We're a group of university labs that study how people steer robots with their own bodies, and we want to build our own full-size humanoid for it. Someone in a motion-capture suit moves, and the robot copies it: walking, standing on one leg, turning, waving, gripping and pinching. We need 30 a year across the labs. For the mapping to feel right it has to be adult-sized, between 1.5 and 1.9 m tall, with at least 700 mm from shoulder to fingertip. It walks between benches, so keep it under 600 mm wide with the arms hanging. It should hold 2 kg in each hand in a power grip, anywhere the arm goes, and the shoulders and elbows should reach 300 degrees a second.

It starts and ends every session hanging from our gantry on two straps, and the gantry sets the limit of 80 kg. Dry indoor rooms only. Our chargers are 48 V, and an hour between charges is enough. People stand close to it, so we must be able to stop it from the robot itself and from across the room, and one failed part mustn't defeat the stop. Nothing loose on the limbs that can snag, please.

Our workshop is a small machine shop with two fitters. There's no money for moulds, and special tooling has to pay for itself on 30 robots. Aim for €60,000 each in parts and shop time. Students will do the repairs, so a dead joint should be swapped in half a day with hand tools.

The designer's answer:

## What copying a person asks of the joints

I size the legs for the full 80 kg and the arms for 2 kg at the palm. Following a person takes 29 body axes: seven in each arm, six in each leg, one in the waist and two in the neck. Each hand has six more drives.

The arm is worst when it is straight and level. The palm is 645 mm from the shoulder, so the payload asks 2 × 9.81 × 0.645 = 12.7 N m. The arm's own weight, about 6 kg, adds some 15. That makes 28 N m held continuously, in pitch and in roll.

## Twenty-one joints from three housings

Complete actuators for every axis would be the easy choice, but the price aim speaks against it. I buy frameless motors, reducers, bearings and encoders, and turn the housings here. Three housing sizes, 130, 110 and 80 mm across, serve 21 axes, or 630 modules a year. Whether fixtures pay on 30 robots is still to be worked out. The eight small axes in neck, forearm and wrist use bought servos.

The torques follow from motor, ratio and efficiency:

- Hip pitch and knee: 2.3 N m × 41 × 0.8 = 75 N m rated, 220 peak.
- Waist, hip roll and hip yaw: 1.65 × 49 × 0.8 = 64.7, taken as 64 N m rated, 180 peak.
- Ankles: 30 N m rated, 75 peak from each drive.
- Shoulder and elbow: 34 N m rated, 60 peak.

The arm shares the ankle's housing but has a 100:1 strain wave in place of the 45:1 cycloid, whose 30 N m hardly clears 28. At 80:1 the strain wave would give 0.55 × 80 × 0.65 = 29 N m, again no margin. At 160:1 the 6,500 rpm motor would manage only 244 degrees a second. At 100:1 it reaches 390.

A crossed-roller bearing carries each output, so the link needs no second support. Two dowels and six screws hold the link, in one position only.

## Hips that can stand on one leg

With one foot up, the trunk and the free leg hang from the standing hip's roll drive. At 80 kg that is 59 kg, centred about 49 mm beyond the midline. With the roll axis above the leg, 138 mm out, the drive would have to hold 59 × 9.81 × 0.187 = 108 N m. I move the axes in to 56 mm, where the two 110 mm housings just pass each other. The load drops to 61 N m, against 64 rated.

The yaw drive can't stand upright over the hip. Its top would be at 966 mm, where the front of the trunk's skirt comes down to about 947. So the yaw axis leans back 45 degrees and the drive sits behind the hip. The price is that turning the leg also tilts it, which the controller must correct, and that the yaw drive carries weight too: on one leg 59 × 9.81 × 0.154 × sin 45° = 63 N m, against 64 rated.

## A knee driven from the hip

A knee drive at the knee is simplest, but its bought parts alone weigh 1.9 kg, 375 mm down a swinging leg, and the knee would be 130 mm across. I put it at the top of the thigh, opposite the hip pitch drive, and work the shin by a parallel crank and rod. The knee is then 67 mm wide over its fork.

Both levers are 50 mm long and set so that the 125 degrees of bend fall evenly, 62.5 to each side of square. At either end the rod sees 220 / (0.050 × cos 62.5°) = 9.5 kN. Its 10 × 18 mm section in 42CrMo4 buckles at about 22 kN. In aluminium it would buckle at 7.4, so it is steel. The crank and its 18 mm pin are one piece of the same steel.

In the slightly bent stance, with all the weight over the ankle, the knee holds 720 N × 0.092 m = 66 N m, against 75.

## Ankles: two drives for two axes

Standing on the toe edge takes 785 N × 0.182 m = 143 N m. One ankle drive peaks at 75. Two of them lie across the shin and work the heel through rods, both together in pitch and against each other in roll. With 56 mm cranks, and heel balls 56 mm behind and 32 mm beside the ankle, they give 150 N m in pitch and 85 in roll, at peak. The foot hangs on a steel cross in needle bearings.

## Shoulders, wrists and hands

Shoulder pitch drives outside the trunk would add their 61.5 mm length on each side and bring the width to about 650 mm. They sit inside the trunk instead, and the robot is 526 mm wide over the shoulders.

Two servos in the forearm work the wrist by rods, which keeps them out of the hand. Each finger has a 12 mm worm drive with a slip clutch. It turns a square pin, a stainless lever takes the torque into the printed finger, and a link curls the tip. Hanging 2 kg on four fingers asks 20 / 4 × 0.044 = 0.22 N m each at the first phalanx's end, against 0.35 rated.

## Plates, links and a skin without moulds

The trunk is a box of flat 6061 plates, milled and bolted. A welded frame would be lighter on screws, but it would warp and need machining afterwards. The loaded links are milled from 7075. Side plates, shins and foot plates have pockets to save mass.

There are about fifty different nylon shapes. Even at €5,000 a mould, that is some €8,000 on each of the first 30 robots. They are printed in PA12, with covers mostly 2.5 mm thick, and split where a whole one wouldn't fit the printer. The visor is polished resin, since a camera looks through it.

## Power, leads and stopping

The 48 V, 0.9 kWh pack slides in from the back between the side plates. Six fused branches leave the power board, and the limbs' leads go from module to module through hollow shafts, with bores of 23 and 18 mm. The ankles' two leads cross the knee in a lane inside its fork. Most of the wiring runs under the covers.

A button on the back and a radio receiver both act on two separate channels, each with its own relay and contactor. The contactors are in series, so either one cuts the motors. There are no brakes: the windings are shorted and the robot sinks, damped. On the gantry, where sessions start and end, that does no harm. Stopped while it walks free, it goes down and can topple, so people must keep clear. As they stand close, the straps must stay on, slack, while it walks, from a swivel and trolley on a rail over the aisles, an added cost. Even with no slack a sudden catch can pull with twice the weight, 2 × 69 = 138 kg against the gantry's 80, so the snatch test must set both the slack and the rail's rating. Two M8 eyes, each good for 140 kg, stand 196 mm apart behind the shoulders, and a beam and posts lead their load into the frame.

## Building and repairing it

Modules are built and tested first. Then come pelvis, hips, thighs and lower legs, the trunk on its waist drive, the arms outward, and the head. Nearly all the covers screw on. A student takes off the covers, unplugs the module and, at the next one, its onward lead, and undoes the link's screws and the housing's. The output encoder is absolute, so the new joint needs only its zero set.

## Check against the brief

- **Height 1.5 to 1.9 m:** met, 1.70 m as it stands and 1.71 with straight legs.
- **Reach 700 mm:** met, 778.
- **Width under 600 mm:** missed with the arms straight down. The forearms would reach in to 166 mm from the midline, where the thigh covers stand out to 232. Rolled out 7 degrees to clear them, the arms make it about 630 wide. The thighs must come in some 16 mm a side, unless the labs, not yet asked, accept bent elbows.
- **Mass under 80 kg:** about 69 kg by estimate, to be weighed. The 60 kg I set myself as an aim is missed.
- **2 kg in each hand:** shoulder and elbow hold it. The wrist is missed at one end: bent fully backward, its rods keep about a third of their lever and the servos hold the load only for short times. The controller must stop the bend where they still hold 2 kg at their rating, an angle to be worked out; it costs some wrist travel.
- **300 degrees a second:** met, 390 by the drives' rating.
- **Walking and one leg:** the torques suffice near upright with the arms down. A loaded arm held out to the free side brings hip roll to 61 + 28 = 89 N m and hip yaw to 63 + 28 × sin 45° = 83, both above their 64 rated, so the controller must limit the time. Balance is to be tested.
- **Gripping and pinching:** to be tested.
- **One hour:** to be tested. The pack allows 900 W on average.
- **48 V, dry rooms:** met for the rooms. The pack is full at 13 × 4.2 = 54.6 V, so I must ask the labs whether their chargers suit it.
- **Nothing loose to snag:** missed at the hips, shoulders and wrists, where short lengths of lead lie open. At hips and shoulders each stays on one link, which must get a fixed guard over it; at the wrists it crosses the joint and needs a stretch sleeve. Both are to be tested for room over the full joint travel.
- **Stop despite one fault:** provided for, to be tested. The radio's hand transmitter must join the parts list and prove its range across the room.
- **Hanging on two straps:** met for the eyes, either of which holds 80 kg, but the straps need a spreader bar to hang upright and clear the head; a snatch is to be tested.
- **Joint swap in half a day:** to be tested, first on the hip roll drives, whose screws lie under the pelvis spine and the hip brackets.
- **No moulds:** met for the covers.
- **30 a year:** not shown. Two fitters have 52 / 30 = 1.7 weeks for each robot and its 21 modules; the hours must be added up.
- **€60,000:** not costed; quotes and shop hours must settle it before release. Three shared housings, printed covers and flat plates serve it.

Other weak spots: the joints' ranges don't all combine. At the end of its pitch an ankle has little roll left, and with the toes pointed the knee stops near 115 degrees. At full drive torque the shoulder bracket gives about 1 degree, and the most loaded screws in the hip bracket come close to their proof load. Both are estimates to be tested. If the hip screws break, the robot falls, so they must go up a size, once the flange is checked for room.

I haven't put these changes into the model that follows. I hold its release for the trolley, the hip screws, the width and the costing; the guards, the sleeves, the radio's transmitter and the controller's limits for wrists and hips can come before the first delivery.

design.py (build123d, millimetres) builds the pieces and their assembly, and ends with product, the parts list, where each made piece names the folder of its shop programs. Part 1 of 5:

FILE: design.py
"""Motion-capture humanoid: 29 body axes and two six-drive hands. It faces -y; its left is +x.

Limb pieces are drawn for the left side in the frame of their link: the origin on the joint above, the limb hanging along -z.
"""

import math
from bisect import bisect
from collections import defaultdict, namedtuple
from functools import cache, wraps
from itertools import accumulate

from build123d import *


# ---------------------------------------------------------------- skeleton
LEG_X, HIP_Y = 138, -15
THIGH, SHIN, ANKLE_HEIGHT = 375, 382, 62
HIP_YAW_X, HIP_YAW_TILT = 105, 45  # the yaw axis leans back
HIP_ROLL_X, HIP_ROLL_RISE = 56, 96
WAIST_Y, WAIST_Z = 15, 975
SHOULDER_X, SHOULDER_Y, SHOULDER_Z = 208, -12, 1362
UPPER_ARM, FOREARM = 260, 300
NECK_Y, NECK_PITCH_Z, EAR_Z = -14, 1555, 1604

HIP_BEND, KNEE_BEND = 1.5, 15.5
ANKLE_BEND = KNEE_BEND - HIP_BEND
HIP_Z = ANKLE_HEIGHT + SHIN * math.cos(math.radians(ANKLE_BEND)) + THIGH * math.cos(math.radians(HIP_BEND))
ArmPose = namedtuple("ArmPose", "pitch roll yaw elbow twist wrist_pitch wrist_yaw fingers thumb_swing thumb")
ARM_POSE = {"L": ArmPose(50, 39, 27, 38, -28, 0, 16, 6, 45, 10), "R": ArmPose(34, 47, 26, 47, 16, 32, 28, 3, 0, 20)}

# ---------------------------------------------------------------- fasteners and fits
CLEAR = {2: 2.4, 2.5: 2.9, 3: 3.4, 4: 4.5, 5: 5.5, 6: 6.6, 8: 9}  # ISO 273
HEAD = {2: 3.8, 2.5: 4.5, 3: 5.5, 4: 7, 5: 8.5, 6: 10, 8: 13}  # ISO 4762
SUNK_HEAD = 2.24  # ISO 10642, times the thread
LENGTHS = (4, 5, 6, 8, 10, 12, 16, 20, 25, 30, 35, 40, 45, 50)
PLAY, LEAD, DOWEL = 0.05, 0.5, 5  # pilots and glue seats; lead-in chamfers; ISO 2338
BOND = 0.03  # play of bonded seats that must run true
K5, SNUG, TIGHT, KNURL = 0.01, 0.02, 0.04, 0.06  # interference of ground journals and pins; of the bores for bearings and pins; of bushes; of knurled pins
DOWEL_POSITION = 0.02  # the zone of an output dowel's hole, from the pilot; flanges and links are not made in pairs
DRIVE_PIN_PLAY = 0.04  # of a reducer's pins in the flange
NIP = 0.04  # a crossed-roller bearing's seats are cut this much shorter than its measured width, so that the screws squeeze both rings
WALL, SEAM = 2.5, 0.4  # printed covers
POST, POST_BORE, POST_FLOOR, PILOT_HOLE = 10, 6.2, 3, 2.3  # screw posts in the covers

# ---------------------------------------------------------------- drives: z = 0 is the mounting face, the output points to +z, the socket to -y
Drive = namedtuple("Drive", "outside length spigot circle bolt count plate face flange out_circle out_bolt pilot")
DRIVES = {
    "A": Drive(130, 61.5, 106, 118, 5, 6, 7, 13, 80, 58, 6, 40),  # hip pitch, knee
    "B": Drive(110, 61.5, 86, 100, 4, 6, 6, 11, 76, 55, 5, 40),  # hip roll, hip yaw, waist
    "C": Drive(80, 61.5, 66, 73, 3, 6, 5, 9, 56, 40, 4, 25),  # ankle, shoulder, elbow
    "E": Drive(48, 55, 34, 41, 3, 4, 5, 9, 31, 24, 3, 14),  # bought: neck, forearm roll
    "F": Drive(36, 30, 22, 29, 2.5, 4, 3, 6.5, 19, 13, 2.5, 7),  # bought: wrist
}
Inside = namedtuple("Inside", "race race_seat race_front race_rear nose carrier stator air_gap can pin dowel series tube board tie cup nonius journal bearing bearing_width front_bearing eccentric")
LARGE = dict(series="large", tube=25, board=84, tie=3, cup=56, nonius=45, journal=30, bearing=42, bearing_width=7, front_bearing=-3, eccentric=44)  # 6806 bearings
SMALL = dict(series="small", tube=20, board=58, tie=2.5, cup=44, nonius=34.5, journal=25, bearing=32, bearing_width=4, front_bearing=-6, eccentric=38)  # 6705 bearings
INSIDES = {
    "A": Inside(70, 100, 6, -7, 9.5, -13, 106, 84, 111, 5, 14, **LARGE),  # RB7013 output bearing
    "B": Inside(70, 90, -1.5, -11.5, 4.5, -15, 90, 70, 94, 6, 16, **LARGE),  # SX011814, behind a lip seal
    "C": Inside(50, 66, -2, -10, 2, -13, 66, 50, 80, 5, 12, **SMALL),  # RA5008
}
PILOT_HEIGHT, CARRIER_HUB, DRIVE_PIN, DOWEL_DEPTH = 2.5, 4, 8, 10
GEAR_REAR, REDUCER_REAR, TIE_SEAT, CAN_FLOOR, MOTOR_REAR = -13, -26, -31, -50.5, -53
INPUT_FRONT, INPUT_REAR, INPUT_FLAT = -16, -25.5, 0.6
WAVE, WAVE_FRONT, WAVE_BOSS = 49, -18.5, -11.5  # flat strain wave set of size 20, 14 long
REDUCER_WALL, REAR_BEARING, WAVE_WASHER = -28.5, -42, 1
OUTPUT_SEAL, SEAL_WIDTH = 83, 4  # size B
STACK_FRONT, STACK_REAR, WINDING_HEAD, ROTOR_REAR = -33.5, -45.5, 4, -48
TUBE_SEAT, TUBE_STEP, TUBE_REAR, ENCODER_FACE = 7, -51, -53.5, -53.2  # both magnet rings end 0.4 before their chips, under the board
BOARD_SEAT, BOARD, CAP_FLOOR, CAP_SINK = -54.5, 1.6, -60.1, 2.7
Socket = namedtuple("Socket", "width depth height overhang rise")  # overhang: of the mouth beyond the board; rise: above the board's underside
SOCKETS = {"small": Socket(16, 11, 5.2, 2, BOARD), "large": Socket(16, 14, 8.2, 6, 0)}  # XT30 and XT60 types; the large one lies in a notch of the board
BRANCH_ANGLES = (32, -32)  # a large board has two small sockets too, each behind its own fuse
PHASE_ANGLES, THERMISTOR_ANGLE, LEAD_HOLE = (0, 55, 125), 180, 3.2  # where the stator's leads pass the rear wall
SIDE_HOLES = (-31, -41)  # cover screws in the size C housing

# ---------------------------------------------------------------- pelvis and hip
ROLL_FACE_Y, BRACKET, HIP_PLATE, PELVIS_PLATE, PELVIS_SCREW_SINK = 155, 8, 15, 10, 4.3
YAW_FACE, HIP_WEB, HIP_WEB_WIDTH, DRIVER_WAY = 86, (64, 80), 76, 7  # along and behind the yaw axis
HIP_RIB, HIP_RIB_END = 7, 18  # a rib under the yaw drive's ring runs round the yoke, from the web to beyond the two nearest screws
SPINE_WIDTH, SPINE_DEPTH, SPINE_FOOT, PELVIS_HUB, PELVIS_SINK = 24, 60, (32, 20, 110), 20, 6
DRUM, PITCH_RING = 152, 148
YOKE_PLATE, YOKE_WIDTH, YOKE_RIB = 10, 94, 8  # a rib on each side of the flange, over the drum and the thigh
DRUM_SCREWS, DRUM_SEAT, DRUM_SEAMS = (15, -15, -45, -75, 165, 195, 225, 255), 74.5, (-38, 58)  # angles round the rim; the heads' radius; a seam round the side and one on the face
SPINE_SCREWS, SPINE_DOWELS, REAR_COVER_SCREWS = ((8, 47), (-8, 47), (8, -47), (-8, -47)), ((0, 14), (0, -14)), ((0, 28), (0, -28))  # about the middle between the roll drives

# ---------------------------------------------------------------- thigh, knee and shin
THIGH_INNER, THIGH_PARTING, THIGH_OUTER, THIGH_PLATE = -13, 5.5, 25.5, 7
KNEE_WIDTH, KNEE_BARREL, SHIN_WIDTH, KNEE_BLOCK, KNEE_CAP = 67, 54, 44, -272, 32
KNEE_PIN, KNEE_NEEDLE, KNEE_BEARING, KNEE_WASHER = 22, 28, 10, (36, 1)  # HK2210 needle bearings, and thrust washers
KNEE_SEAT = KNEE_NEEDLE - 0.04  # R7 as bored: a drawn cup (ISO 3245) is held and sized by its seat alone, which in aluminium is R6 or R7
KNEE_LEVER, KNEE_LEVER_ANGLE, KNEE_ROD, ROD_DEPTH = 50, 27.5, 10, 18
CRANK_PIN, CRANK_ROOT, CRANK_NOSE, LEVER_PIN = 18, 1, 20, 12  # the root is a ground radius; the nose is half the web's width at the pin
THIGH_SCREWS = ((0, 69.5), (-60, 35), (60, 35), (-60, -35), (-33, -110), (2, -110), (-29, -215), (2, -215))  # (y, z)
KNEE_SCREWS = ((-18, -318), (1, -281))
THIGH_DOWELS = ((-35, 60), (-27, -250))
THIGH_POSTS, NESTED = ((-14, -160), (-13, -295)), Rot(42, 0, 0)
CABLE_LANE, THIGH_CLIP, SHIN_CLIP, CLIP, CLIP_REACH, LEAD_PITCH = 15, (13.5, -290), (11.5, -58), 6, 8.5, 4.2  # the ankles' two leads cross the knee inside its fork and slide in two clips: the 40 that bending frees go into their bow under the thigh cover
ANKLE_DRIVES = {"upper": (-1, 11, -140, 226), "lower": (1, -1, -228, 146)}  # output side, y, z, length of the rod
ANKLE_CRANK, ANKLE_CRANK_EYE, HEEL_BALL = 56, 11, (32, 56, 10)
SHIN_POSTS, GUARD_SCREWS = ((0, -72), (-6, -312)), ((-17, -42), (-19, -58))

# ---------------------------------------------------------------- ankle and foot
CROSS_WIDTH, CROSS_LENGTH, ANKLE_PIN, NEEDLE, LUG = 22, 38, 10, 14, 10  # HK1010 needle bearings
ANKLE_SEAT = NEEDLE - 0.03  # R6, for the drawn cups in their thin cheeks
ANKLE_WASHER, CUP_SINK = (20, 1), 0.2  # a thrust washer on each side of the cross bears on the cheek, clear of the sunk cup
ANKLE_GAP, ROLL_PIN = ANKLE_WASHER[1] + 0.1, 22  # the roll pins reach through their cups
SOLE, FOOT_PLATE = 6, 8
FOOT_TOP = SOLE + FOOT_PLATE - ANKLE_HEIGHT
FOOT_OUTLINE = ((0, 46, 41), (-12, -138, 37), (0, -143, 39), (12, -138, 37))
CLEVIS_SCREWS = ((10, -24), (-10, -24), (10, 50), (-10, 50))
FOOT_COVER_SCREWS, HEEL_SCREWS = ((0, -125), (32, -45), (-32, -45)), ((31, 50), (-31, 50))
RodEnd = namedtuple("RodEnd", "ball bore neck foot reach ring width shank length thread engaged")  # foot: what the ball's necks flare to, to seat on aluminium
ROD_ENDS = {"ankle": RodEnd(20, 8, 11.5, 14, 9.5, 26, 8, 12.5, 28, 8, 12), "wrist": RodEnd(10, 3, 4.6, 4.6, 6, 14, 4, 6, 18, 4, 7)}

# ---------------------------------------------------------------- trunk frame
SIDE_X, FRAME, SIDE_FRONT, SIDE_BACK = 60, 8, -55, 85
BASE_TOP, TRAY_TOP, SHELF_Z, TOP_Z, SHOULDER_SEAT = 986, 1076, 1290, 1408, 118
CHEST_PLATE, TRAY = 3, 8
BATTERY_TOP, PLUG_Z, PLUG = 1256, 1236, (22, 11, 8)  # the pack passes under the back cover
PACK_PORTS, PACK_PORT, PORT_FACE = ((22, 1115), (-22, 1115)), 19, 113  # the pack's on/off button and charge socket stand in holes of the door
FAN_AT, FAN_HOLES = (0, -16), ((16, 16), (-16, 16), (16, -16), (-16, -16))  # 40 mm fan, holes 32 apart
BASE_SCREWS, SHELF_SCREWS, TRAY_SCREWS = (-25, 15, 55), (-45, 22, 75), (-35, 65)  # along y
SHOULDER_SCREWS, TOP_SCREWS = (-42, -12, 18), (-22, -2)  # along y
CHEST_SCREWS, BATTERY_SCREWS, DOOR_SCREWS = (1076, 1170, 1270), (1100, 1210), (1080, 1245)  # along z
VEST_POSTS, CHEST_POSTS = ((0, 1083), (42, 1235), (-42, 1235)), ((34, 1355), (-34, 1355))
FLANK_POSTS, BELT_POST, ARMHOLE_POSTS = ((9, 1123), (48, 1050)), (-8, 997), ((-32, 1312), (8, 1312))
BACK_POSTS, COLLAR_POSTS = ((90, SHELF_Z + FRAME / 2), (-90, SHELF_Z + FRAME / 2)), ((60, NECK_Y), (-60, NECK_Y))
COMPUTER, COMPUTER_AT, COMPUTER_HOLES = (30, 104, 104), (10, 1196), ((-44, -44), (44, 44), (-44, 44), (44, -44))
SENSOR_AT, SENSOR_HOLES = (-16, 1092), ((-19, 0), (19, 0))
POWER_BOARD, POWER_AT, POWER_HOLES, SPACER = (190, 60), (0, 70), ((62, 21), (-62, 21), (62, -25), (-62, -25)), 5
POWER_PLUGS = {"pack": (-16, -22), "bus": (16, -22), "minus": (0, -6), "coil": (33, -25), "arm": (56, -14), "leg": (85, -3), "waist": (-53, -3), "head": (56, -3), "brake": (34, 8),
               "logic": (78, 17), "can": (81, -24), "radio": (-81, -24), "stop": (0, 25), "cut-out": (-34, 9)}  # the legs' sockets hang under the board
CONTACTOR, CONTACTORS, CONTACTOR_HOLES = (40, 40, 42), ((24, -20), (-24, -20)), ((0, 26), (0, -26))
RESISTOR_Z, RESISTOR_HOLES = 1324, ((30, 0), (-30, 0))
HOIST_POSTS, HOIST_POST, HOIST_THREAD, HOIST_BEAM = ((48, 31), (-48, 31)), 16, 22, 13
EYES, EYE_SEAT, EYE_WELL, EYE = ((98, 50), (-98, 50)), 1390, 40, (20, 36, 13)  # DIN 580 M8 eyes (collar, ring, shank), sunk behind the shoulders and clear of the turning head
CAMERA_Z, CAMERA_RISE, CAMERA_HOLES, CAMERA_SPACER = 1299, 5, ((22.5, 0), (-22.5, 0)), 40
SPEAKER_Z, SPEAKER_HOLES = 1165, ((25, 0), (-25, 0))
STOP_Y, STOP_Z = 104, 1372

# ---------------------------------------------------------------- arm
ARM_SEAT, ARM_PLATE = 20, 6  # mounting face of the shoulder roll and elbow drives, off the arm's axis
ARM_HUB, ARM_RING, ARM_BAR, ARM_BAR_WIDTH = 10, 8.5, (22, 35), 44  # the upper arm: its hub, its ring, and the faces of the bar between
ELBOW_HUB, ELBOW_FOOT, ELBOW_WIDTH, ELBOW_STEPS = 9, 8, 38, (-45, -66)  # the elbow bracket is thickened outward above, inward below, and both ways between the steps
YAW_SEAT, YAW_FOOT, TWIST_SEAT = -141, 12, -105
SHOULDER_RIB, SHOULDER_RIB_END = 8, -20  # the shoulder bracket's thick leg cradles the roll drive to beyond its two lowest screws
SHOULDER_POSTS, YOKE_POSTS = {"outer": ((14, -54), (14, -68)), "inner": ((-19, -68),)}, ((-48, 13), (-48, -13))
BICEPS_POSTS = {"outer": ((14, -170), (-14, -182)), "inner": ((-14, -170), (14, -182))}
ELBOW_POSTS, ELBOW_TIES = ((0, -92), (9, -76)), ((-29.5, -86), (29.5, -86))
FOREARM_HUB, FOREARM_BORE, FOREARM_RIB, CABLE_WAY, SPAR = 10, 77, (-232, -243), 10, 9
WRIST_DRIVES = {"upper": (1, -158, 148), "lower": (-1, -204, 102)}  # side of the crank, z, length of the rod
WRIST_SEAT, WRIST_CRANK, WRIST_CRANK_PLATE, WRIST_CRANK_EYE, HAND_BALL = -0.5, 22, 5.5, 7.5, (-20, 20, -6.5)
WRIST_CROSS, WRIST_PIN, WRIST_BUSH, WRIST_CHEEK, CROSS_GAP = (18, 12, 10), 4, 5.5, 5, 0.2

# ---------------------------------------------------------------- hand: the palm faces -x, the thumb -y
KNUCKLE_X, KNUCKLE_Z, FINGER_PITCH, PALM_BACK = -1, -121, 21, 7
MOTOR, MOTOR_LENGTH, MOTOR_COLLAR, GEAR_HEAD = 12, 50, 11, 8  # finger drive
FINGER_WIDTH, FINGER_DEPTH, FINGER_FORK, PROXIMAL = 18, 17, 12, 44
DISTAL, LITTLE_DISTAL, THUMB_TIP = 53, 41, 66
LINK_RADIUS, LINK_ANGLE, LINK, FINGER_PIN, LINK_PIN = 7, 132, 1.5, 3, 2  # the link inside each finger
THUMB_KEY, LEVER_WIDTH, FINGER_PAD, PAD_SEAT = 12, 6, (9, 20, 1.5), (8, 6.3)  # the pad's seat: from the tip, from the digit's axis
SQUARE, SQUARE_CORNER, LEVER_HEAD, WORM_HUB = 4, 0.4, 9, 8  # each drive turns a square shaft
THUMB_AT, THUMB_SPLAY, THUMB_KNUCKLE = (-3, -29, -42), 18, (-35, -44)
PALM_POSTS = ((26, -58), (-6, -62))

# ---------------------------------------------------------------- skins: rows (z, x0, x1, y0, y1, fullness in front, behind)
TRUNK_SKIN = ((930, -104, 104, -80, 112, 2.7, 2.4), (965, -120, 120, -89, 126, 2.9, 2.5), (1000, -121, 121, -89, 126, 2.9, 2.6), (1050, -114, 114, -88, 116, 2.8, 2.5),
              (1130, -120, 120, -98, 114, 2.8, 2.6), (1210, -138, 138, -116, 117, 3.1, 2.7), (1290, -150, 150, -130, 118, 3.7, 2.8), (1345, -148, 148, -122, 114, 3.9, 2.8),
              (1400, -141, 141, -100, 94, 3.6, 2.8), (1440, -126, 126, -70, 56, 3.2, 2.8), (1461, -110, 110, -44, 20, 3, 3), (1466, -100, 100, -28, 2, 3, 3))
HEAD_SKIN = ((1486, -24, 24, -112, -40, 2.2), (1515, -48, 48, -120, 14, 2.2), (1550, -63, 63, -122, 48, 2.2), (1592, -73, 73, -122, 68, 2.3), (1701, -76, 76, -119, 74, 2.3))
HEAD_TOP = (84, "dome")
THIGH_SKIN = ((-366, -39, 39, -34, 38, 2.6), (-342, -50, 50, -52, 49, 2.6), (-305, -56, 56, -60, 56, 2.6), (-215, -68, 68, -74, 69, 2.6), (-110, -80, 85, -86, 84, 2.7), (-45, -76, 92.5, -85, 86, 3.3),
              (0, -60, 93, -83, 84, 3.6), (35, -40, 92.5, -75, 76, 3.6), (58, -25, 85, -60, 61, 3.4), (74, -12, 71, -38, 39, 3), (81, 0, 56, -18, 19, 2.6), (83, 10, 44, -6, 7, 2.4))
SHIN_SKIN = ((-362, -38, 38, -37, 40, 2.6), (-315, -42, 40, -42, 45, 2.8), (-250, -52, 44, -51, 54, 3, 3.4), (-205, -52, 48, -57, 58, 2.8, 3.4), (-150, -50, 53.5, -61, 60, 2.7, 3.4), (-80, -49, 51, -58, 58, 2.6, 3), (-4, -44, 44, -48, 46, 2.6))
FOOT_SKIN = ((FOOT_TOP, -47, 47, -180, 70, 3.4, 6), (-36, -47, 47, -173, 70, 3.4, 6), (-20, -46, 46, -148, 70, 3.8, 6), (0, -44, 44, -110, 70, 4.2, 6), (20, -39, 39, -72, 70, 4.2, 6))
HEEL_SKIN = ((FOOT_TOP, -41, 41, 4, 87, 4, 2.2), (-16, -39, 39, 6, 85, 4, 2.2))
SHOULDER_SKIN = ((-149, -49, 49, -49, 49, 2.1), (-90, -50, 52, -52, 51, 2.2), (-30, -52, 55, -55, 54, 2.4), (53, -52, 53, -55, 55, 2.5))
BICEPS_SKIN = ((-232, -42, 42, -40, 44, 2.6), (-195, -45, 45, -44, 46, 2.3), (-150.5, -48, 48, -48, 48, 2.1))
ELBOW_SKIN = ((-112.5, -42.5, 42.5, -42.5, 42.5, 2.1), (-70, -45, 44, -43, 43, 2.6), (-30, -48, 46, -44, 44.5, 4), (45, -48, 46, -45, 45, 4.5))
PALM_SKIN = ((-101.5, -14, 15, -43, 43, 5), (-75, -16, 16, -44, 44, 4), (-45, -18, 17, -43, 44, 3.2), (-27, -18, 17, -39, 41, 3))
NECK_SKIN = ((1419, -56, 56, -81, 44, 2), (1440, -50, 50, -68, 35, 2), (1464, -45, 45, -59, 31, 2), (1500, -44, 44, -58, 30, 2), (1566, -50, 50, -63, 40, 2))
FINGER_SKIN = ((0, -6.5, 6.5, -7, 4.5, 2.3), (22, -8, 8, -8, 7, 2.6), (62, -9, 9, -8.5, 8.5, 3))  # from the tip

# ---------------------------------------------------------------- seams and openings of the covers
RIM, BELT = ((-130, 936), (150, 1004)), ((-130, 934), (150, 994))  # (y, z) lines
HIP_RELIEF, HIP_RELIEF_AT = 140, (68, 912)  # the hip yaw drive rises into the belt here
VEST_EDGE = ((33, 900), (34, 950), (41, 1055, 150), (54, 1113, 8), (87, 1134, 12), (113, 1217), (134, 1260))
CHEST_CREASE = ((37, CAMERA_Z), (66, 1278), (170, 1345))  # the front parts along its crease to fit the printer's chamber
NECKLINE = ((58, 1390, 14), (76, 1450, 30), (80, 1480))
ARMHOLE_AT, ARMHOLE = (-14, 1333), (76, 102)
BACK_SEAM_Y, BACK_SEAM_Z, DOOR_X, DECK_Z = -8, 1260, 74, 1421
THIGH_SEAM = -22  # x of the seam between the thigh's two covers
GRILLE = ((60, 1121, 2), (83, 1137, 6), (108, 1213, 2), (89, 1196, 6))
JAW = ((-140, 1489), (-90, 1496, 60), (-20, 1538, 60), (90, 1585))
VISOR_EDGE = ((-74, 1470), (-66, 1562), (-55, 1636, 28), (-10, 1648, 40), (100, 1618))
BROW = ((-40, 1616), (-90, 1716))  # the visor is bonded to the crown here, to fit the resin printer
EAR, HIP_DISC, ELBOW_DISC = 62, 104, 62
GROOVE, GROOVE_DEPTH = 1.6, 0.8
JAW_RIM, EAR_HOOD = 7, ((NECK_Y, EAR_Z, 36), (-52, 1538, 4))  # grooves: over the edge of the jaw and the chin; round the ear and down the cheek
HIP_DISC_AT, HIP_DISC_FACE, HIP_DISC_SLIT, THIGH_BAND = (-5, -4), 94.5, ((-36, 11), (10, 11)), 12  # the band is set back under the hip drum
GUARD_NOTCH, TOE_CAP, ARMHOLE_BEAD = ((38, -74), (36, -90)), ((22, -162), (50, -140)), 4
GUARD_EDGE = ((23, -181, 8), (41, -42, 30), (30, -12, 10), (30, 10))
INSTEP = ((24, -164, 9), (35, -105, 80), (37, -20))  # the seam round the top of the foot
STRAP_STEP, RIM_BAND, NECK_RIBS = (17, 20), ((-130, 940), (150, 1020)), (1476, 1483, 1490)
LAP_SCREWS, LAP = ((-11, -117), (-11, -138)), (40.5, 45)  # (x, z), and the depths of the lugs under the shoulder covers' front seam
DELTOID_EDGE = ((-22, 90), (-20, -62, 8), (-4, -84, 8), (-4, -170))


# ---------------------------------------------------------------- sketches and features
XY = Plane.XY  # sketch (x, y), depth z
YZ = Plane.YZ  # sketch (y, z), depth x
XZ = Plane.XZ  # sketch (x, z), depth -y


def polar(r, angle, centre=(0, 0)):
    return (centre[0] + r * math.cos(math.radians(angle)), centre[1] + r * math.sin(math.radians(angle)))


def circle_of(d, count, start=0, centre=(0, 0)):
    """The points of a bolt circle."""
    return [polar(d / 2, start + k * 360 / count, centre) for k in range(count)]


def both(*points):
    """The points on both sides."""
    return [(s * p[0], *p[1:]) for p in points for s in (1, -1)]


def symmetric(*half):
    """A closed run of corners from its right half."""
    return [*half, *((-p[0], *p[1:]) for p in reversed(half) if p[0])]


def disc(d, at=(0, 0)):
    return Face(Wire.make_circle(d / 2, Plane((*at, 0))))


def outline(*corners):
    """A polygon whose corners (u, v, radius) are rounded."""
    points, runs = [Vector(c[0], c[1]) for c in corners], []
    for k, corner in enumerate(corners):
        p, r = points[k], corner[2] if len(corner) > 2 else 0
        a, b = (points[k - 1] - p).normalized(), (points[(k + 1) % len(points)] - p).normalized()
        half = math.radians(a.get_angle(b)) / 2
        runs.append([p + a * (r / math.tan(half)), p + (a + b).normalized() * (r / math.sin(half) - r), p + b * (r / math.tan(half))] if r else [p])
    edges = []
    for run, following in zip(runs, runs[1:] + runs[:1]):
        if len(run) > 1:
            edges.append(Edge.make_three_point_arc(*run))
        if (following[0] - run[-1]).length > 1e-6:
            edges.append(Edge.make_line(run[-1], following[0]))
    return Face(Wire(edges))


def rect(u0, u1, v0, v1, r=0):
    return outline((u0, v0, r), (u1, v0, r), (u1, v1, r), (u0, v1, r))


def belt(*wheels):
    """The outline of a belt round circles (u, v, radius), counter-clockwise; a negative radius is a hollow."""
    spans = []
    for a, b in zip(wheels, wheels[1:] + wheels[:1]):
        way = Vector(b[0] - a[0], b[1] - a[1])
        out = way.normalized().rotate(Axis.Z, -math.degrees(math.acos((a[2] - b[2]) / way.length)))
        spans.append((Vector(a[:2]) + out * a[2], Vector(b[:2]) + out * b[2], out))
    edges = []
    for before, span, wheel in zip(spans[-1:] + spans, spans, wheels):
        if wheel[2] and (span[0] - before[1]).length > 1e-6:
            edges.append(Edge.make_tangent_arc(before[1], before[1] - before[0], span[0]))
        edges.append(Edge.make_line(span[0], span[1]))
    return Face(Wire(edges))


def slot(a, b, width):
    return belt((*a, width / 2), (*b, width / 2))


def tongue(d, width, length, blend=8.5):
    """A disc that blends into a strip along its first axis."""
    at = math.sqrt((d / 2 + blend) ** 2 - (width / 2 + blend) ** 2) + 0.2
    return belt((0, 0, d / 2), (at, -width / 2 - blend, -blend), (length, -width / 2, 0), (length, width / 2, 0), (at, width / 2 + blend, -blend))


def prism(plane, start, end, sketch):
    return Solid.extrude(plane.offset(start) * sketch, plane.z_dir * (end - start))


def pad(plane, start, end, *sketches):
    """Extrudes sketches between two depths."""
    add([prism(plane, start, end, s) for s in sketches])


def pocket(plane, start, end, *sketches):
    add([prism(plane, start, end, s) for s in sketches], mode=Mode.SUBTRACT)


def keep(plane, start, end, sketch):
    add(prism(plane, start, end, sketch), mode=Mode.INTERSECT)


def turned(*corners):
    """The solid of a half section (diameter, z, chamfer) about z."""
    points, run = [Vector(c[0] / 2, 0, c[1]) for c in corners], []
    for k, corner in enumerate(corners):
        p, c = points[k], corner[2] if len(corner) > 2 else 0
        run += [p + (q - p).normalized() * c for q in (points[k - 1], points[(k + 1) % len(points)])] if c else [p]
    return Solid.revolve(Face(Wire.make_polygon(run)), 360, Axis.Z)


def ring(bore, outside, z0, z1, chamfer=0):
    inner = chamfer if bore else 0
    return turned((bore, z0, inner), (outside, z0, chamfer), (outside, z1, chamfer), (bore, z1, inner))


def holes(plane, start, end, d, points=((0, 0),), lead=0, head=None):
    """Holes from one depth to another. lead: a chamfer at the mouth; head: a counterbore (diameter, depth)."""
    way = math.copysign(1, end - start)
    mouth = [(head[0], start), (head[0], start + way * head[1]), (d, start + way * head[1])] if head else [(d + 2 * lead, start), (d, start + way * lead)] if lead else [(d, start)]
    tool = turned((0, start), *mouth, (d, end), (0, end))
    add([plane.location * Pos(*p) * tool for p in points], mode=Mode.SUBTRACT)


def frame(at, z, x=None):
    """A place whose z axis points the given way."""
    return Plane(origin=at, x_dir=x, z_dir=z).location


# ---------------------------------------------------------------- sculpted bodies
def section(z, x0, x1, y0, y1, front, back):
    """The outline at height z. front, back: how full each half is; 2 is an ellipse, 6 nearly square."""
    x, y, half, edges = (x0 + x1) / 2, (y0 + y1) / 2, (x1 - x0) / 2, []
    for deep, power in ((y0 - y, front), (y1 - y, back)):
        turns = [k * math.pi / 200 for k in range(201)]
        rise = [math.sin(t) ** (2 / power) if 0 < k < 200 else 0 for k, t in enumerate(turns)]
        fine = [(x + half * math.copysign(abs(math.cos(t)) ** (2 / power), math.cos(t)), y + deep * r) for t, r in zip(turns, rise)]
        run = [0, *accumulate(math.dist(a, b) for a, b in zip(fine, fine[1:]))]
        spots = [(bisect(run, s := run[-1] * k / 12) - 1, s) for k in range(1, 12)]
        points = [fine[0], *([a + (b - a) * (s - run[i]) / (run[i + 1] - run[i]) for a, b in zip(fine[i], fine[i + 1])] for i, s in spots), fine[-1]]
        ways = [Vector(0, math.copysign(run[-1] / 12, way * deep), 0) for way in (1, -1)]
        edges.append(Edge.make_spline([Vector(*p, z) for p in points], ways, parameters=list(range(13)), scale=False))
    return Wire(edges)


def rounded(row, depth, how):
    """Rows that close an end over depth: a "dome", a "barrel" about x, or "flat" with an edge of that radius."""
    z, x0, x1, y0, y1, *full = row
    x, y, out = (x0 + x1) / 2, (y0 + y1) / 2, []
    for f in (0.12, 0.2, 0.3, 0.4, 0.5, 0.6, 0.7, 0.8, 0.87, 0.93, 0.97, 0.99, 1):
        fx, fy = {"dome": (f, f), "barrel": (1, f), "flat": (1, 1)}[how]
        edge = abs(depth) * (1 - f) * (how == "flat")
        out.append((z + depth * (1 - math.sqrt(1 - f * f)), x + (x0 - x) * fx + edge, x + (x1 - x) * fx - edge, y + (y0 - y) * fy + edge, y + (y1 - y) * fy - edge, *full))
    return out


def even(rows):
    """Rows at even steps, on curves that pass through the given ones without overshooting."""
    steps = [math.hypot(b[0] - a[0], max(abs(v - u) for u, v in zip(a[1:5], b[1:5]))) for a, b in zip(rows, rows[1:])]
    rates = [[(v - u) / h for u, v in zip(a, b)] for a, b, h in zip(rows, rows[1:], steps)]
    slopes = [rates[0], *([2 * p * q / (p + q) if p * q > 0 else 0 for p, q in zip(a, b)] for a, b in zip(rates, rates[1:])), rates[-1]]
    out, count = [], min(max(round(sum(steps) / 18), 14), 32)
    for i in range(count):
        s, k = i * sum(steps) / (count - 1), 0
        while k < len(steps) - 1 and s > steps[k]:
            s, k = s - steps[k], k + 1
        t, h = s / steps[k], steps[k]
        out.append([(1 + 2 * t) * (1 - t) ** 2 * a + t * (1 - t) ** 2 * h * p + t * t * (3 - 2 * t) * b + t * t * (t - 1) * h * q for a, b, p, q in zip(rows[k], rows[k + 1], slopes[k], slopes[k + 1])])
    return out


@cache
def body(rows, wall=0, bottom=None, top=None):
    """A smooth solid through rising rows (z, x0, x1, y0, y1, fullness), set in by wall. An end is (depth, shape), or open."""
    rows = [(*r[:5], r[5], r[-1]) for r in rows]
    near = [(rows[max(k - 1, 0)], rows[min(k + 1, len(rows) - 1)]) for k in range(len(rows))]
    rows = [(r[0], *(r[i] + wall * math.hypot(1, (b[i] - a[i]) / (b[0] - a[0])) * (1 if i % 2 else -1) for i in range(1, 5)), *r[5:]) for r, (a, b) in zip(rows, near)]
    for way, how in ((1, bottom), (-1, top)):
        first, *rest = rows[::way]
        first = (first[0] + way * (wall if how else -0.4 * wall), *first[1:])
        rows = ((rounded(first, way * max(how[0] - wall, 1), how[1]) if how else [first]) + rest)[::way]
    return Solid.make_loft([section(*r) for r in even(rows)])


def handed(make):
    """A piece drawn for the left side; its right twin is the mirror image."""
    left = cache(make)

    @wraps(make)
    def either(side="L"):
        with BuildPart() as piece:
            add(left())
            if side == "R":
                mirror(about=Plane.YZ, mode=Mode.REPLACE)
        return piece.part

    return either


# ---------------------------------------------------------------- where the drives sit in their links
def mount(at, output, socket):
    return frame(at, output, Vector(output).cross(Vector(socket)))


def mounting_bolts(size):
    d = DRIVES[size]
    return circle_of(d.circle, d.count, 45 * (d.count == 4))


def output_bolts(size):
    d = DRIVES[size]
    return circle_of(d.out_circle, d.count, 45 * (d.count == 4))


def tie_bolts(size):
    return circle_of(DRIVES[size].circle, 3, 90)


def carrier_bolts(size):
    return circle_of(DRIVES[size].out_circle, 3, 90)


def drive_pins(size):
    return circle_of(DRIVES[size].out_circle, 3, 270)


def output_dowels(size):
    """Two of the drive pins' reamed holes take a dowel from the front, so a link fits in one position only."""
    return drive_pins(size)[1:]


def dowel_hole(size):
    """The dowels are pressed into the flange; the link slides over them."""
    return INSIDES[size].pin + PLAY


def drum_screws(turn=0):
    """The planes that the hip drum's screws are driven along, into the gear housing."""
    return [Plane((0, 0, GEAR_REAR / 2), Vector(0, 0, 1), (*polar(1, a + turn), 0)) for a in DRUM_SCREWS]


def cap_bolts(size):
    return circle_of(INSIDES[size].board - 7, 3, 90)


def lead_holes(size):
    return [polar(INSIDES[size].board / 2 - 3, a) for a in (*PHASE_ANGLES, THERMISTOR_ANGLE)]


A, B, C, E, F = DRIVES.values()
ROLL_Z = HIP_Z + HIP_ROLL_RISE
HIP = Pos(LEG_X, HIP_Y, HIP_Z)
YAW = Pos(HIP_YAW_X - LEG_X, 0, 0) * Rot(-HIP_YAW_TILT, 0, 0)  # in the hip's frame
WAIST_DRIVE = mount((0, WAIST_Y, WAIST_Z + B.face), (0, 0, -1), (0, 1, 0))
WAIST_OUT = WAIST_DRIVE * Rot(0, 0, 90)
ROLL_DRIVE = mount((HIP_ROLL_X, ROLL_FACE_Y + B.face, ROLL_Z), (0, -1, 0), (-math.sin(math.radians(30)), 0, -math.cos(math.radians(30))))
ROLL_OUT = mount((HIP_ROLL_X - LEG_X, ROLL_FACE_Y + B.face - HIP_Y, HIP_ROLL_RISE), (0, -1, 0), (0, 0, -1))
YAW_OUT = mount((0, 0, YAW_FACE + B.face), (0, 0, -1), (1, 0, 0))
YAW_DRIVE = Rot(0, 0, 165) * YAW_OUT
PITCH_OUT = mount((THIGH_INNER - A.face, 0, 0), (1, 0, 0), (0, 0, 1))
PITCH_DRIVE = Pos(LEG_X - HIP_YAW_X, 0, 0) * PITCH_OUT
KNEE_DRIVE = mount((THIGH_OUTER, 0, 0), (-1, 0, 0), (0, 0, -1))
ANKLE_DRIVE = {n: mount((s * (SHIN_WIDTH / 2 - C.plate), y, z), (s, 0, 0), (0, 0, 1)) for n, (s, y, z, _) in ANKLE_DRIVES.items()}
SHOULDER_DRIVE = mount((SHOULDER_SEAT, SHOULDER_Y, SHOULDER_Z), (1, 0, 0), (0, 1, 0))
SHOULDER_OUT = mount((SHOULDER_SEAT - SHOULDER_X, 0, 0), (1, 0, 0), (0, 1, 0))
ARM_ROLL_DRIVE = mount((0, ARM_SEAT, 0), (0, 1, 0), (0, 0, -1))
ARM_ROLL_OUT = mount((0, ARM_SEAT, 0), (0, 1, 0), (-1, 0, 0))
ARM_YAW_OUT = mount((0, 0, YAW_SEAT), (0, 0, -1), (1, 0, 0))
ARM_YAW_DRIVE = Rot(0, 0, -150) * ARM_YAW_OUT
ELBOW_OUT = mount((ARM_SEAT, 0, 0), (1, 0, 0), (0, 0, 1))
ELBOW_DRIVE = Pos(0, 0, -UPPER_ARM) * ELBOW_OUT
TWIST_DRIVE = mount((0, 0, TWIST_SEAT), (0, 0, -1), (1, 0, 0))
WRIST_DRIVE = {n: mount((WRIST_SEAT, 0, z), (-1, 0, 0), (0, -s, 0)) for n, (s, z, _) in WRIST_DRIVES.items()}
NECK_DRIVE = mount((0, NECK_Y, TOP_Z), (0, 0, 1), (0, 1, 0))
NOD_DRIVE = mount((22, NECK_Y, NECK_PITCH_Z), (1, 0, 0), (0, 0, -1))


def countersunk(plane, start, end, bolt, points):
    holes(plane, start, end, CLEAR[bolt], points, lead=(SUNK_HEAD * bolt - CLEAR[bolt]) / 2)


def about_roll(points):
    """(x, z) from the middle between the roll drives."""
    return [(x, ROLL_Z + z) for x, z in points]


def seat(size, place, lead=LEAD):
    """The bore and bolt holes that take a drive's housing."""
    d, plane = DRIVES[size], Plane(place)
    holes(plane, 0, d.plate, d.spigot, lead=lead)
    holes(plane, 0, d.plate, CLEAR[d.bolt], mounting_bolts(size))


def hub(size, place, thick, sunk=False, way=None):
    """The pilot bore, dowel holes and bolt holes that take a drive's output. way: a smaller cable hole behind the pilot."""
    d, plane = DRIVES[size], Plane(place).offset(DRIVES[size].face)
    holes(plane, 0, PILOT_HEIGHT + 0.5 if way else thick, d.pilot, lead=LEAD)
    if way:
        holes(plane, 0, thick, way)
    if size in INSIDES:
        holes(plane, 0, min(thick, DOWEL_DEPTH), dowel_hole(size), output_dowels(size), lead=0.3)
    if sunk:
        countersunk(plane, thick, 0, d.out_bolt, output_bolts(size))
    else:
        holes(plane, 0, thick, CLEAR[d.out_bolt], output_bolts(size))


# ---------------------------------------------------------------- joint modules, made
def gear_housing_section(size):
    d, i = DRIVES[size], INSIDES[size]
    lip, bore, shoulder = d.flange + 4, i.race_seat - SNUG, i.race_front - NIP
    mouth = ((lip, i.nose - SEAL_WIDTH), (OUTPUT_SEAL, i.nose - SEAL_WIDTH), (OUTPUT_SEAL, i.nose, 0.3)) if size == "B" else ((lip, i.nose, LEAD),)
    return (*mouth, (d.spigot - PLAY, i.nose, LEAD), (d.spigot - PLAY, 0), (d.outside, 0, LEAD), (d.outside, GEAR_REAR, LEAD), (bore, GEAR_REAR, LEAD), (bore, shoulder), (lip, shoulder))


def make_gear_housing(size):
    with BuildPart() as piece:
        add(turned(*gear_housing_section(size)))
        holes(XY, 0, GEAR_REAR, CLEAR[DRIVES[size].bolt], mounting_bolts(size))
        holes(XY, 0, GEAR_REAR, INSIDES[size].tie, tie_bolts(size))  # tapped: the ties hold the module shut
        for plane in drum_screws(180) if size == "A" else ():
            holes(plane, A.outside / 2, A.outside / 2 - 9, 3)  # M3
    return piece.part


def motor_housing_section(size):
    d, i = DRIVES[size], INSIDES[size]
    outside = [(d.outside, TIE_SEAT, LEAD), (i.can, TIE_SEAT)] if i.can < d.outside else []
    return ((i.stator, REDUCER_REAR, LEAD), (d.outside, REDUCER_REAR, LEAD), *outside, (i.can, MOTOR_REAR, LEAD), (i.board, MOTOR_REAR), (i.board, BOARD_SEAT, LEAD), (i.cup + 2, BOARD_SEAT, 0.3),
            (i.cup + 2, CAN_FLOOR), (i.stator - 2, CAN_FLOOR), (i.stator - 2, STACK_REAR), (i.stator, STACK_REAR))


def make_motor_housing(size):
    d, i = DRIVES[size], INSIDES[size]
    with BuildPart() as piece:
        add(turned(*motor_housing_section(size)))
        holes(XY, TIE_SEAT, REDUCER_REAR, CLEAR[i.tie], tie_bolts(size))
        holes(XY, BOARD_SEAT, CAN_FLOOR, 2.5, cap_bolts(size))  # M2.5
        holes(XY, BOARD_SEAT, CAN_FLOOR, LEAD_HOLE, lead_holes(size))
        if size == "C":  # the upper arm holds this size from behind, and screws its cover to it
            holes(XY, MOTOR_REAR, TIE_SEAT, HEAD[i.tie] + 0.5, tie_bolts(size))
            holes(XY, MOTOR_REAR, REDUCER_REAR, CLEAR[d.bolt], mounting_bolts(size))
            holes(XZ, d.outside / 2, i.stator / 2 - 1, 3, [(0, z) for z in SIDE_HOLES])  # M3
    return piece.part


def shaft_front(size):
    return INSIDES[size].front_bearing + INSIDES[size].bearing_width


def output_flange_section(size):
    """It holds the rotor shaft's front bearing, whose seals shut the gear room off from the gap round the cable tube."""
    d, i, front = DRIVES[size], INSIDES[size], shaft_front(size)
    top, shoulder, end, floor = d.face + PILOT_HEIGHT, i.race_front - NIP, i.race_rear + 0.3, i.race_rear + CARRIER_HUB
    bearing_seat = ((i.bearing - SNUG, floor, 0.3), (i.bearing - SNUG, front), (i.bearing - 2.5, front), (i.bearing - 2.5, front + 0.5))
    return ((i.tube - 2, top, 1), (d.pilot - PLAY, top, LEAD), (d.pilot - PLAY, d.face), (d.flange, d.face, LEAD), (d.flange, shoulder), (i.race + K5, shoulder), (i.race + K5, end, LEAD), (i.race - 4, end, LEAD), (i.race - 4, floor),
            *bearing_seat, (i.tube + BOND, front + 0.5, 0.3), (i.tube + BOND, front + TUBE_SEAT), (i.tube - 2, front + TUBE_SEAT))


def carrier_screw(size):
    """The thread of the screws that draw the reducer's carrier to the flange, and the depth that they seat on."""
    bolt = DRIVES[size].out_bolt - 1
    return bolt, DRIVES[size].face - bolt - 0.3


def make_output_flange(size):
    d, i, (bolt, seat_z) = DRIVES[size], INSIDES[size], carrier_screw(size)
    with BuildPart() as piece:
        add(turned(*output_flange_section(size)))
        holes(XY, d.face, i.race_rear + CARRIER_HUB, d.out_bolt, output_bolts(size))  # tapped for the link
        holes(XY, d.face, i.race_rear + CARRIER_HUB, CLEAR[bolt], carrier_bolts(size), head=(HEAD[bolt] + 0.5, d.face - seat_z))
        holes(XY, d.face, i.race_rear + CARRIER_HUB, i.pin - SNUG, drive_pins(size))
    return piece.part


def rotor_shaft_section(size, stock=0):
    """A journal on each side of the reducer. stock: what the lathe leaves on them for the grinder."""
    i, end = INSIDES[size], shaft_front(size)
    bore, waist, collar, sliding, tight = i.tube + 1, i.journal + 2 - PLAY, i.journal + 3, i.journal - K5 + stock, i.journal + K5 + stock
    front, rear = i.front_bearing - WAVE_WASHER, REAR_BEARING + i.bearing_width
    return ((bore, end), (sliding, end, LEAD + stock / 2), (sliding, front), (waist, front, 0.2), (waist, INPUT_REAR), (collar, INPUT_REAR), (collar, REDUCER_WALL), (waist, REDUCER_WALL), (waist, rear),
            (tight, rear), (tight, REAR_BEARING), (i.journal - 0.2, REAR_BEARING), (i.journal - 0.2, CAN_FLOOR, 0.3), (bore, CAN_FLOOR))


def make_rotor_shaft(size, stock=0):
    r = INSIDES[size].journal / 2 + 1
    with BuildPart() as piece:
        add(turned(*rotor_shaft_section(size, stock)))
        pocket(XY, INPUT_REAR, shaft_front(size), rect(-r, r, r - INPUT_FLAT - PLAY / 2, r))  # the flat that drives the reducer
    return piece.part


def cable_tube_section(size):
    """Its bore passes the lead's plug; the output's magnet ring stops on the step."""
    d, front = INSIDES[size].tube, shaft_front(size) + TUBE_SEAT
    return ((d - 2, front), (d, front, 0.3), (d, TUBE_STEP), (d - 0.6, TUBE_STEP), (d - 0.6, TUBE_REAR, 0.2), (d - 2, TUBE_REAR))


def make_cable_tube(size):
    with BuildPart() as piece:
        add(turned(*cable_tube_section(size)))
    return piece.part


def drive_cap_section(size):
    i, end, board = INSIDES[size], -DRIVES[size].length, BOARD_SEAT - BOARD
    return ((i.board + 0.1, MOTOR_REAR - 0.2, LEAD), (i.board + 6, MOTOR_REAR - 0.2), (i.board + 6, end, 1), (i.tube, end), (i.tube, board), (i.board + 0.1, board))


def socket_back(size, series=None):
    """The y of a socket's back, where the onward lead is soldered to its tails."""
    s = SOCKETS[series or INSIDES[size].series]
    return s.depth - s.overhang - INSIDES[size].board / 2


def make_drive_cap(size):
    i, end = INSIDES[size], -DRIVES[size].length
    w = SOCKETS[i.series].width / 2 + 0.5
    notch = rect(-w, w, -i.board, socket_back(size) + 3, 3.2)
    with BuildPart() as piece:
        add(turned(*drive_cap_section(size)))
        with BuildSketch(XY.offset(CAP_FLOOR)) as room:
            Circle(i.board / 2 - 0.5)
            with Locations(*cap_bolts(size)):
                Circle(4.5, mode=Mode.SUBTRACT)
            fillet([v for v in room.vertices() if abs(math.hypot(v.X, v.Y) - i.board / 2 + 0.5) < 0.01 and abs(v.Y) > 0.01], 3.2)
        extrude(amount=BOARD_SEAT - BOARD - CAP_FLOOR, mode=Mode.SUBTRACT)
        pocket(XY, end, MOTOR_REAR, *(Rot(0, 0, a) * notch for a in ((0, *BRANCH_ANGLES, *(b / 2 for b in BRANCH_ANGLES)) if i.series == "large" else (0,))))
        pocket(XY, end, CAP_FLOOR, slot((0, 0), (0, socket_back(size)), i.tube - 10))  # the onward lead is bedded in silicone here, which takes its pull and twist
        holes(XY, end, BOARD_SEAT - BOARD, CLEAR[2.5], cap_bolts(size), head=(5, CAP_SINK))
    return piece.part


def make_driver_board(size):
    i, w = INSIDES[size], SOCKETS["large"].width / 2 + 0.5
    with BuildPart() as piece:
        with BuildSketch():
            Circle(i.board / 2)
            Circle(i.tube / 2, mode=Mode.SUBTRACT)
            with Locations(*cap_bolts(size)):
                Circle(2.7 / 2, mode=Mode.SUBTRACT)
        extrude(amount=BOARD)
        if i.series == "large":
            pocket(XY, 0, BOARD, rect(-w, w, -i.board, socket_back(size) + 1, 1))
    return piece.part


# ---------------------------------------------------------------- joint modules, bought parts
def make_race(bore, outside, width, part):
    """One ring of a rolling bearing, standing on z = 0. The row of balls or rollers is a ridge on the inner one"""
    middle, row = bore + 0.42 * (outside - bore), 0.2 * (outside - bore)
    track = lambda d: ((d, 0), (d, 0.3 * width), (d + row, 0.4 * width), (d + row, 0.6 * width), (d, 0.7 * width), (d, width))
    with BuildPart() as piece:
        add(turned((bore, 0, 0.3), *track(middle), (bore, width, 0.3)) if part == "inner" else turned((outside, 0, 0.3), *track(middle + 0.1), (outside, width, 0.3)))
    return piece.part


def make_crossed_roller(size, part):
    i = INSIDES[size]
    return make_race(i.race, i.race_seat, i.race_front - i.race_rear, part)


def make_rotor_bearing(size, part):
    i = INSIDES[size]
    return make_race(i.journal, i.bearing, i.bearing_width, part)


def make_wave_washer(size):
    i = INSIDES[size]
    return make_plain_ring(i.journal + 0.2, {"large": 34, "small": 27.8}[i.series], WAVE_WASHER)


def make_output_seal():
    """Stands on z = 0; its lip leans toward the grease and presses on the flange."""
    outside, lip = OUTPUT_SEAL + TIGHT, B.flange - 0.3
    with BuildPart() as piece:
        add(turned((outside, 0, 0.3), (outside, SEAL_WIDTH), (lip + 1.6, SEAL_WIDTH), (lip, 1), (lip + 1.2, 0.5), (lip + 3, SEAL_WIDTH - 1), (outside - 2, SEAL_WIDTH - 1), (outside - 2, 0)))
    return piece.part


def gear_room(size):
    """The diameter inside a cycloidal reducer's ring of pins."""
    return min(INSIDES[size].stator, INSIDES[size].race_seat) - 4


def make_reducer_case(size, wave=False):
    # The reducers are made to order, to these outer sizes. A cycloidal one has a single stage: two discs 5 to 6 wide, in a ring of one pin more than its ratio. Pins, lobes, teeth and needle cages are left out
    d, i, wall = DRIVES[size], INSIDES[size], REDUCER_WALL
    room, front = (WAVE + 2.7, WAVE_FRONT) if wave else (gear_room(size), GEAR_REAR)
    shoulder = REAR_BEARING + i.bearing_width
    with BuildPart() as piece:
        add(turned((d.flange + 4, i.race_rear), (i.race_seat - PLAY, i.race_rear, LEAD), (i.race_seat - PLAY, GEAR_REAR), (d.outside, GEAR_REAR), (d.outside, REDUCER_REAR), (i.stator - PLAY, REDUCER_REAR), (i.stator - PLAY, wall, LEAD),
                   (i.bearing + 4, wall), (i.bearing + 4, REAR_BEARING), (i.bearing + SNUG, REAR_BEARING, 0.3), (i.bearing + SNUG, shoulder), (i.bearing - 2.5, shoulder), (i.bearing - 2.5, REDUCER_REAR),
                   (room, REDUCER_REAR), (room, front), (d.flange + 4, front)))
        holes(XY, GEAR_REAR, REDUCER_REAR, d.bolt, mounting_bolts(size))
        holes(XY, GEAR_REAR, REDUCER_REAR, CLEAR[i.tie], tie_bolts(size))
    return piece.part

def make_reducer_output(size, wave=False):
    """The carrier with its drive pins, and behind it the discs or the flexspline's cup. Its screws end ahead of these."""
    d, i = DRIVES[size], INSIDES[size]
    top, rear, bore = i.race_rear + CARRIER_HUB, WAVE_BOSS if wave else i.carrier, i.journal + 3.5
    relief = ((bore, top - 1.5), (i.bearing - 2.5, top - 1.5), (i.bearing - 2.5, top))  # clear of the front bearing's inner ring
    cup = ((d.flange, rear), (33, rear), (33, rear - 1), (WAVE + 2.5, rear - 1), (WAVE + 2.5, INPUT_REAR), (WAVE + 0.2, INPUT_REAR), (WAVE + 0.2, rear - 2), (bore, rear - 2))
    discs = ((d.flange, rear - 0.5), (gear_room(size) - 0.5, rear - 0.5), (gear_room(size) - 0.5, INPUT_REAR), (i.eccentric + 0.2, INPUT_REAR), (i.eccentric + 0.2, rear), (bore, rear))
    with BuildPart() as piece:
        add(turned(*relief, (i.race - 4 - PLAY, top, 0.3), (i.race - 4 - PLAY, i.race_rear), (d.flange, i.race_rear), *(cup if wave else discs)))
        add([Pos(*p) * turned((0, top), (i.pin - SNUG - DRIVE_PIN_PLAY, top), (i.pin - SNUG - DRIVE_PIN_PLAY, top + DRIVE_PIN, LEAD), (0, top + DRIVE_PIN)) for p in drive_pins(size)])
        holes(XY, top, rear, carrier_screw(size)[0], carrier_bolts(size))
    return piece.part


def make_reducer_input(size, wave=False):
    """The two eccentrics, or the wave generator."""
    i = INSIDES[size]
    bore, front = i.journal + 2, INPUT_FRONT if wave else i.carrier - 0.5
    with BuildPart() as piece:
        add(ring(bore, i.eccentric, INPUT_REAR, front, 0.3))
        if wave:
            add(ring(i.eccentric - 2, WAVE, INPUT_REAR, WAVE_FRONT, 0.3))
        pad(XY, INPUT_REAR, front, rect(-5, 5, bore / 2 - INPUT_FLAT, bore / 2 + 1))
    return piece.part


def make_stator(size):
    """The stack, a winding head at each end, and the ring that joins the coils to the leads."""
    i, front, rear = INSIDES[size], STACK_FRONT + WINDING_HEAD, STACK_REAR - WINDING_HEAD
    with BuildPart() as piece:
        add(turned((i.air_gap + 1, front), (i.stator - 3, front, 1), (i.stator - 3, STACK_FRONT), (i.stator - PLAY, STACK_FRONT), (i.stator - PLAY, STACK_REAR), (i.stator - 3, STACK_REAR), (i.stator - 3, rear, 1),
                   (i.board - 12, rear), (i.board - 12, rear + 2.5), (i.air_gap + 1, rear + 2.5)))
    return piece.part


def make_rotor(size):
    """A bell that is open to the front, over the reducer's bearing hub."""
    i, bore, web = INSIDES[size], INSIDES[size].journal - 0.2 + PLAY, REAR_BEARING - 1
    with BuildPart() as piece:
        add(turned((bore, REAR_BEARING), (i.journal + 2, REAR_BEARING), (i.journal + 2, web), (i.air_gap - 10, web), (i.air_gap - 10, STACK_FRONT), (i.air_gap, STACK_FRONT), (i.air_gap, STACK_REAR),
                   (i.journal + 6, STACK_REAR), (i.journal + 6, ROTOR_REAR), (bore, ROTOR_REAR)))
    return piece.part


def make_rotor_ring(size):
    """A magnet 3 wide on the rim of a steel cup, with the motor's number of poles. Poles so narrow leave next to no field at the output's chip."""
    i = INSIDES[size]
    cup, bore, web = i.cup, i.journal - 0.2 + PLAY, CAN_FLOOR + 0.8
    with BuildPart() as piece:
        add(turned((bore, ROTOR_REAR), (i.journal + 4, ROTOR_REAR), (i.journal + 4, web), (cup, web), (cup, ENCODER_FACE), (cup - 6, ENCODER_FACE), (cup - 6, CAN_FLOOR), (bore, CAN_FLOOR)))
    return piece.part


def make_output_ring(size):
    """Two tracks of 1.5 to 2 mm poles, one pair apart in number: the angle is absolute. It passes no hole that it could trap."""
    i = INSIDES[size]
    return make_plain_ring(i.tube - 0.6 + BOND, i.nonius, TUBE_STEP - ENCODER_FACE)


def make_drive_grommet(size):
    """Lines the board's hole, so that the lead bends over a still, soft edge."""
    hole = INSIDES[size].tube
    with BuildPart() as piece:
        add(turned((hole - 2.4, -0.5), (hole - PLAY, -0.5), (hole - PLAY, BOARD), (hole + 2, BOARD), (hole + 2, BOARD + 1), (hole - 2.4, BOARD + 1, 0.9)))
    return piece.part


def make_plain_ring(bore, outside, height):
    """Encoder magnets, bushes, needle bearings, washers and spacers."""
    with BuildPart() as piece:
        add(ring(bore, outside, 0, height, 0.2))
    return piece.part


def make_drive_socket(series):
    """Its mouth is at y = 0 and faces -y."""
    s = SOCKETS[series]
    w, top, pins = s.width / 2 - 0.6, s.height - 0.6, both((s.width / 4, s.height / 2))
    with BuildPart() as piece:
        pad(XY, 0, s.height, rect(-s.width / 2, s.width / 2, 0, s.depth))
        pocket(XZ, 0, -7, outline((-w, 0.6), (w, 0.6), (w, top - 1.3), (w - 1.3, top), (-w, top)))  # the keyed mouth
        pad(XZ, -0.5, -7, *(disc(s.height / 2, p) for p in pins))
        if not s.rise:  # the tails lie on the board
            pad(XY, BOARD, BOARD + 1, *(rect(x - 2, x + 2, s.depth, s.depth + 6) for x, _ in pins))
    return piece.part


def make_cable_clip():
    """A P-clip that stands on z = 0 with its screw at the origin; it guides the ankles' two leads, which run along y."""
    leads = [(s * LEAD_PITCH / 2 - CLIP_REACH, CLIP / 2) for s in (1, -1)]
    with BuildPart() as piece:
        pad(XZ, -4, 4, slot(*leads, CLIP), rect(-CLIP_REACH, 3.5, 0, 2))
        pocket(XZ, -4, 4, slot(*leads, CLIP - 1.6))
        holes(XY, 0, 2, CLEAR[3])
    return piece.part


def make_servo_case(size):
    d = DRIVES[size]
    with BuildPart() as piece:
        add(turned((d.flange + 0.1, 1.5), (d.spigot - PLAY, 1.5, LEAD), (d.spigot - PLAY, 0), (d.outside, 0), (d.outside, -d.length, 1), (d.pilot - 4, -d.length), (d.pilot - 4, -8), (d.flange + 0.1, -8)))
        holes(XY, 0, -7, d.bolt, mounting_bolts(size))
    return piece.part
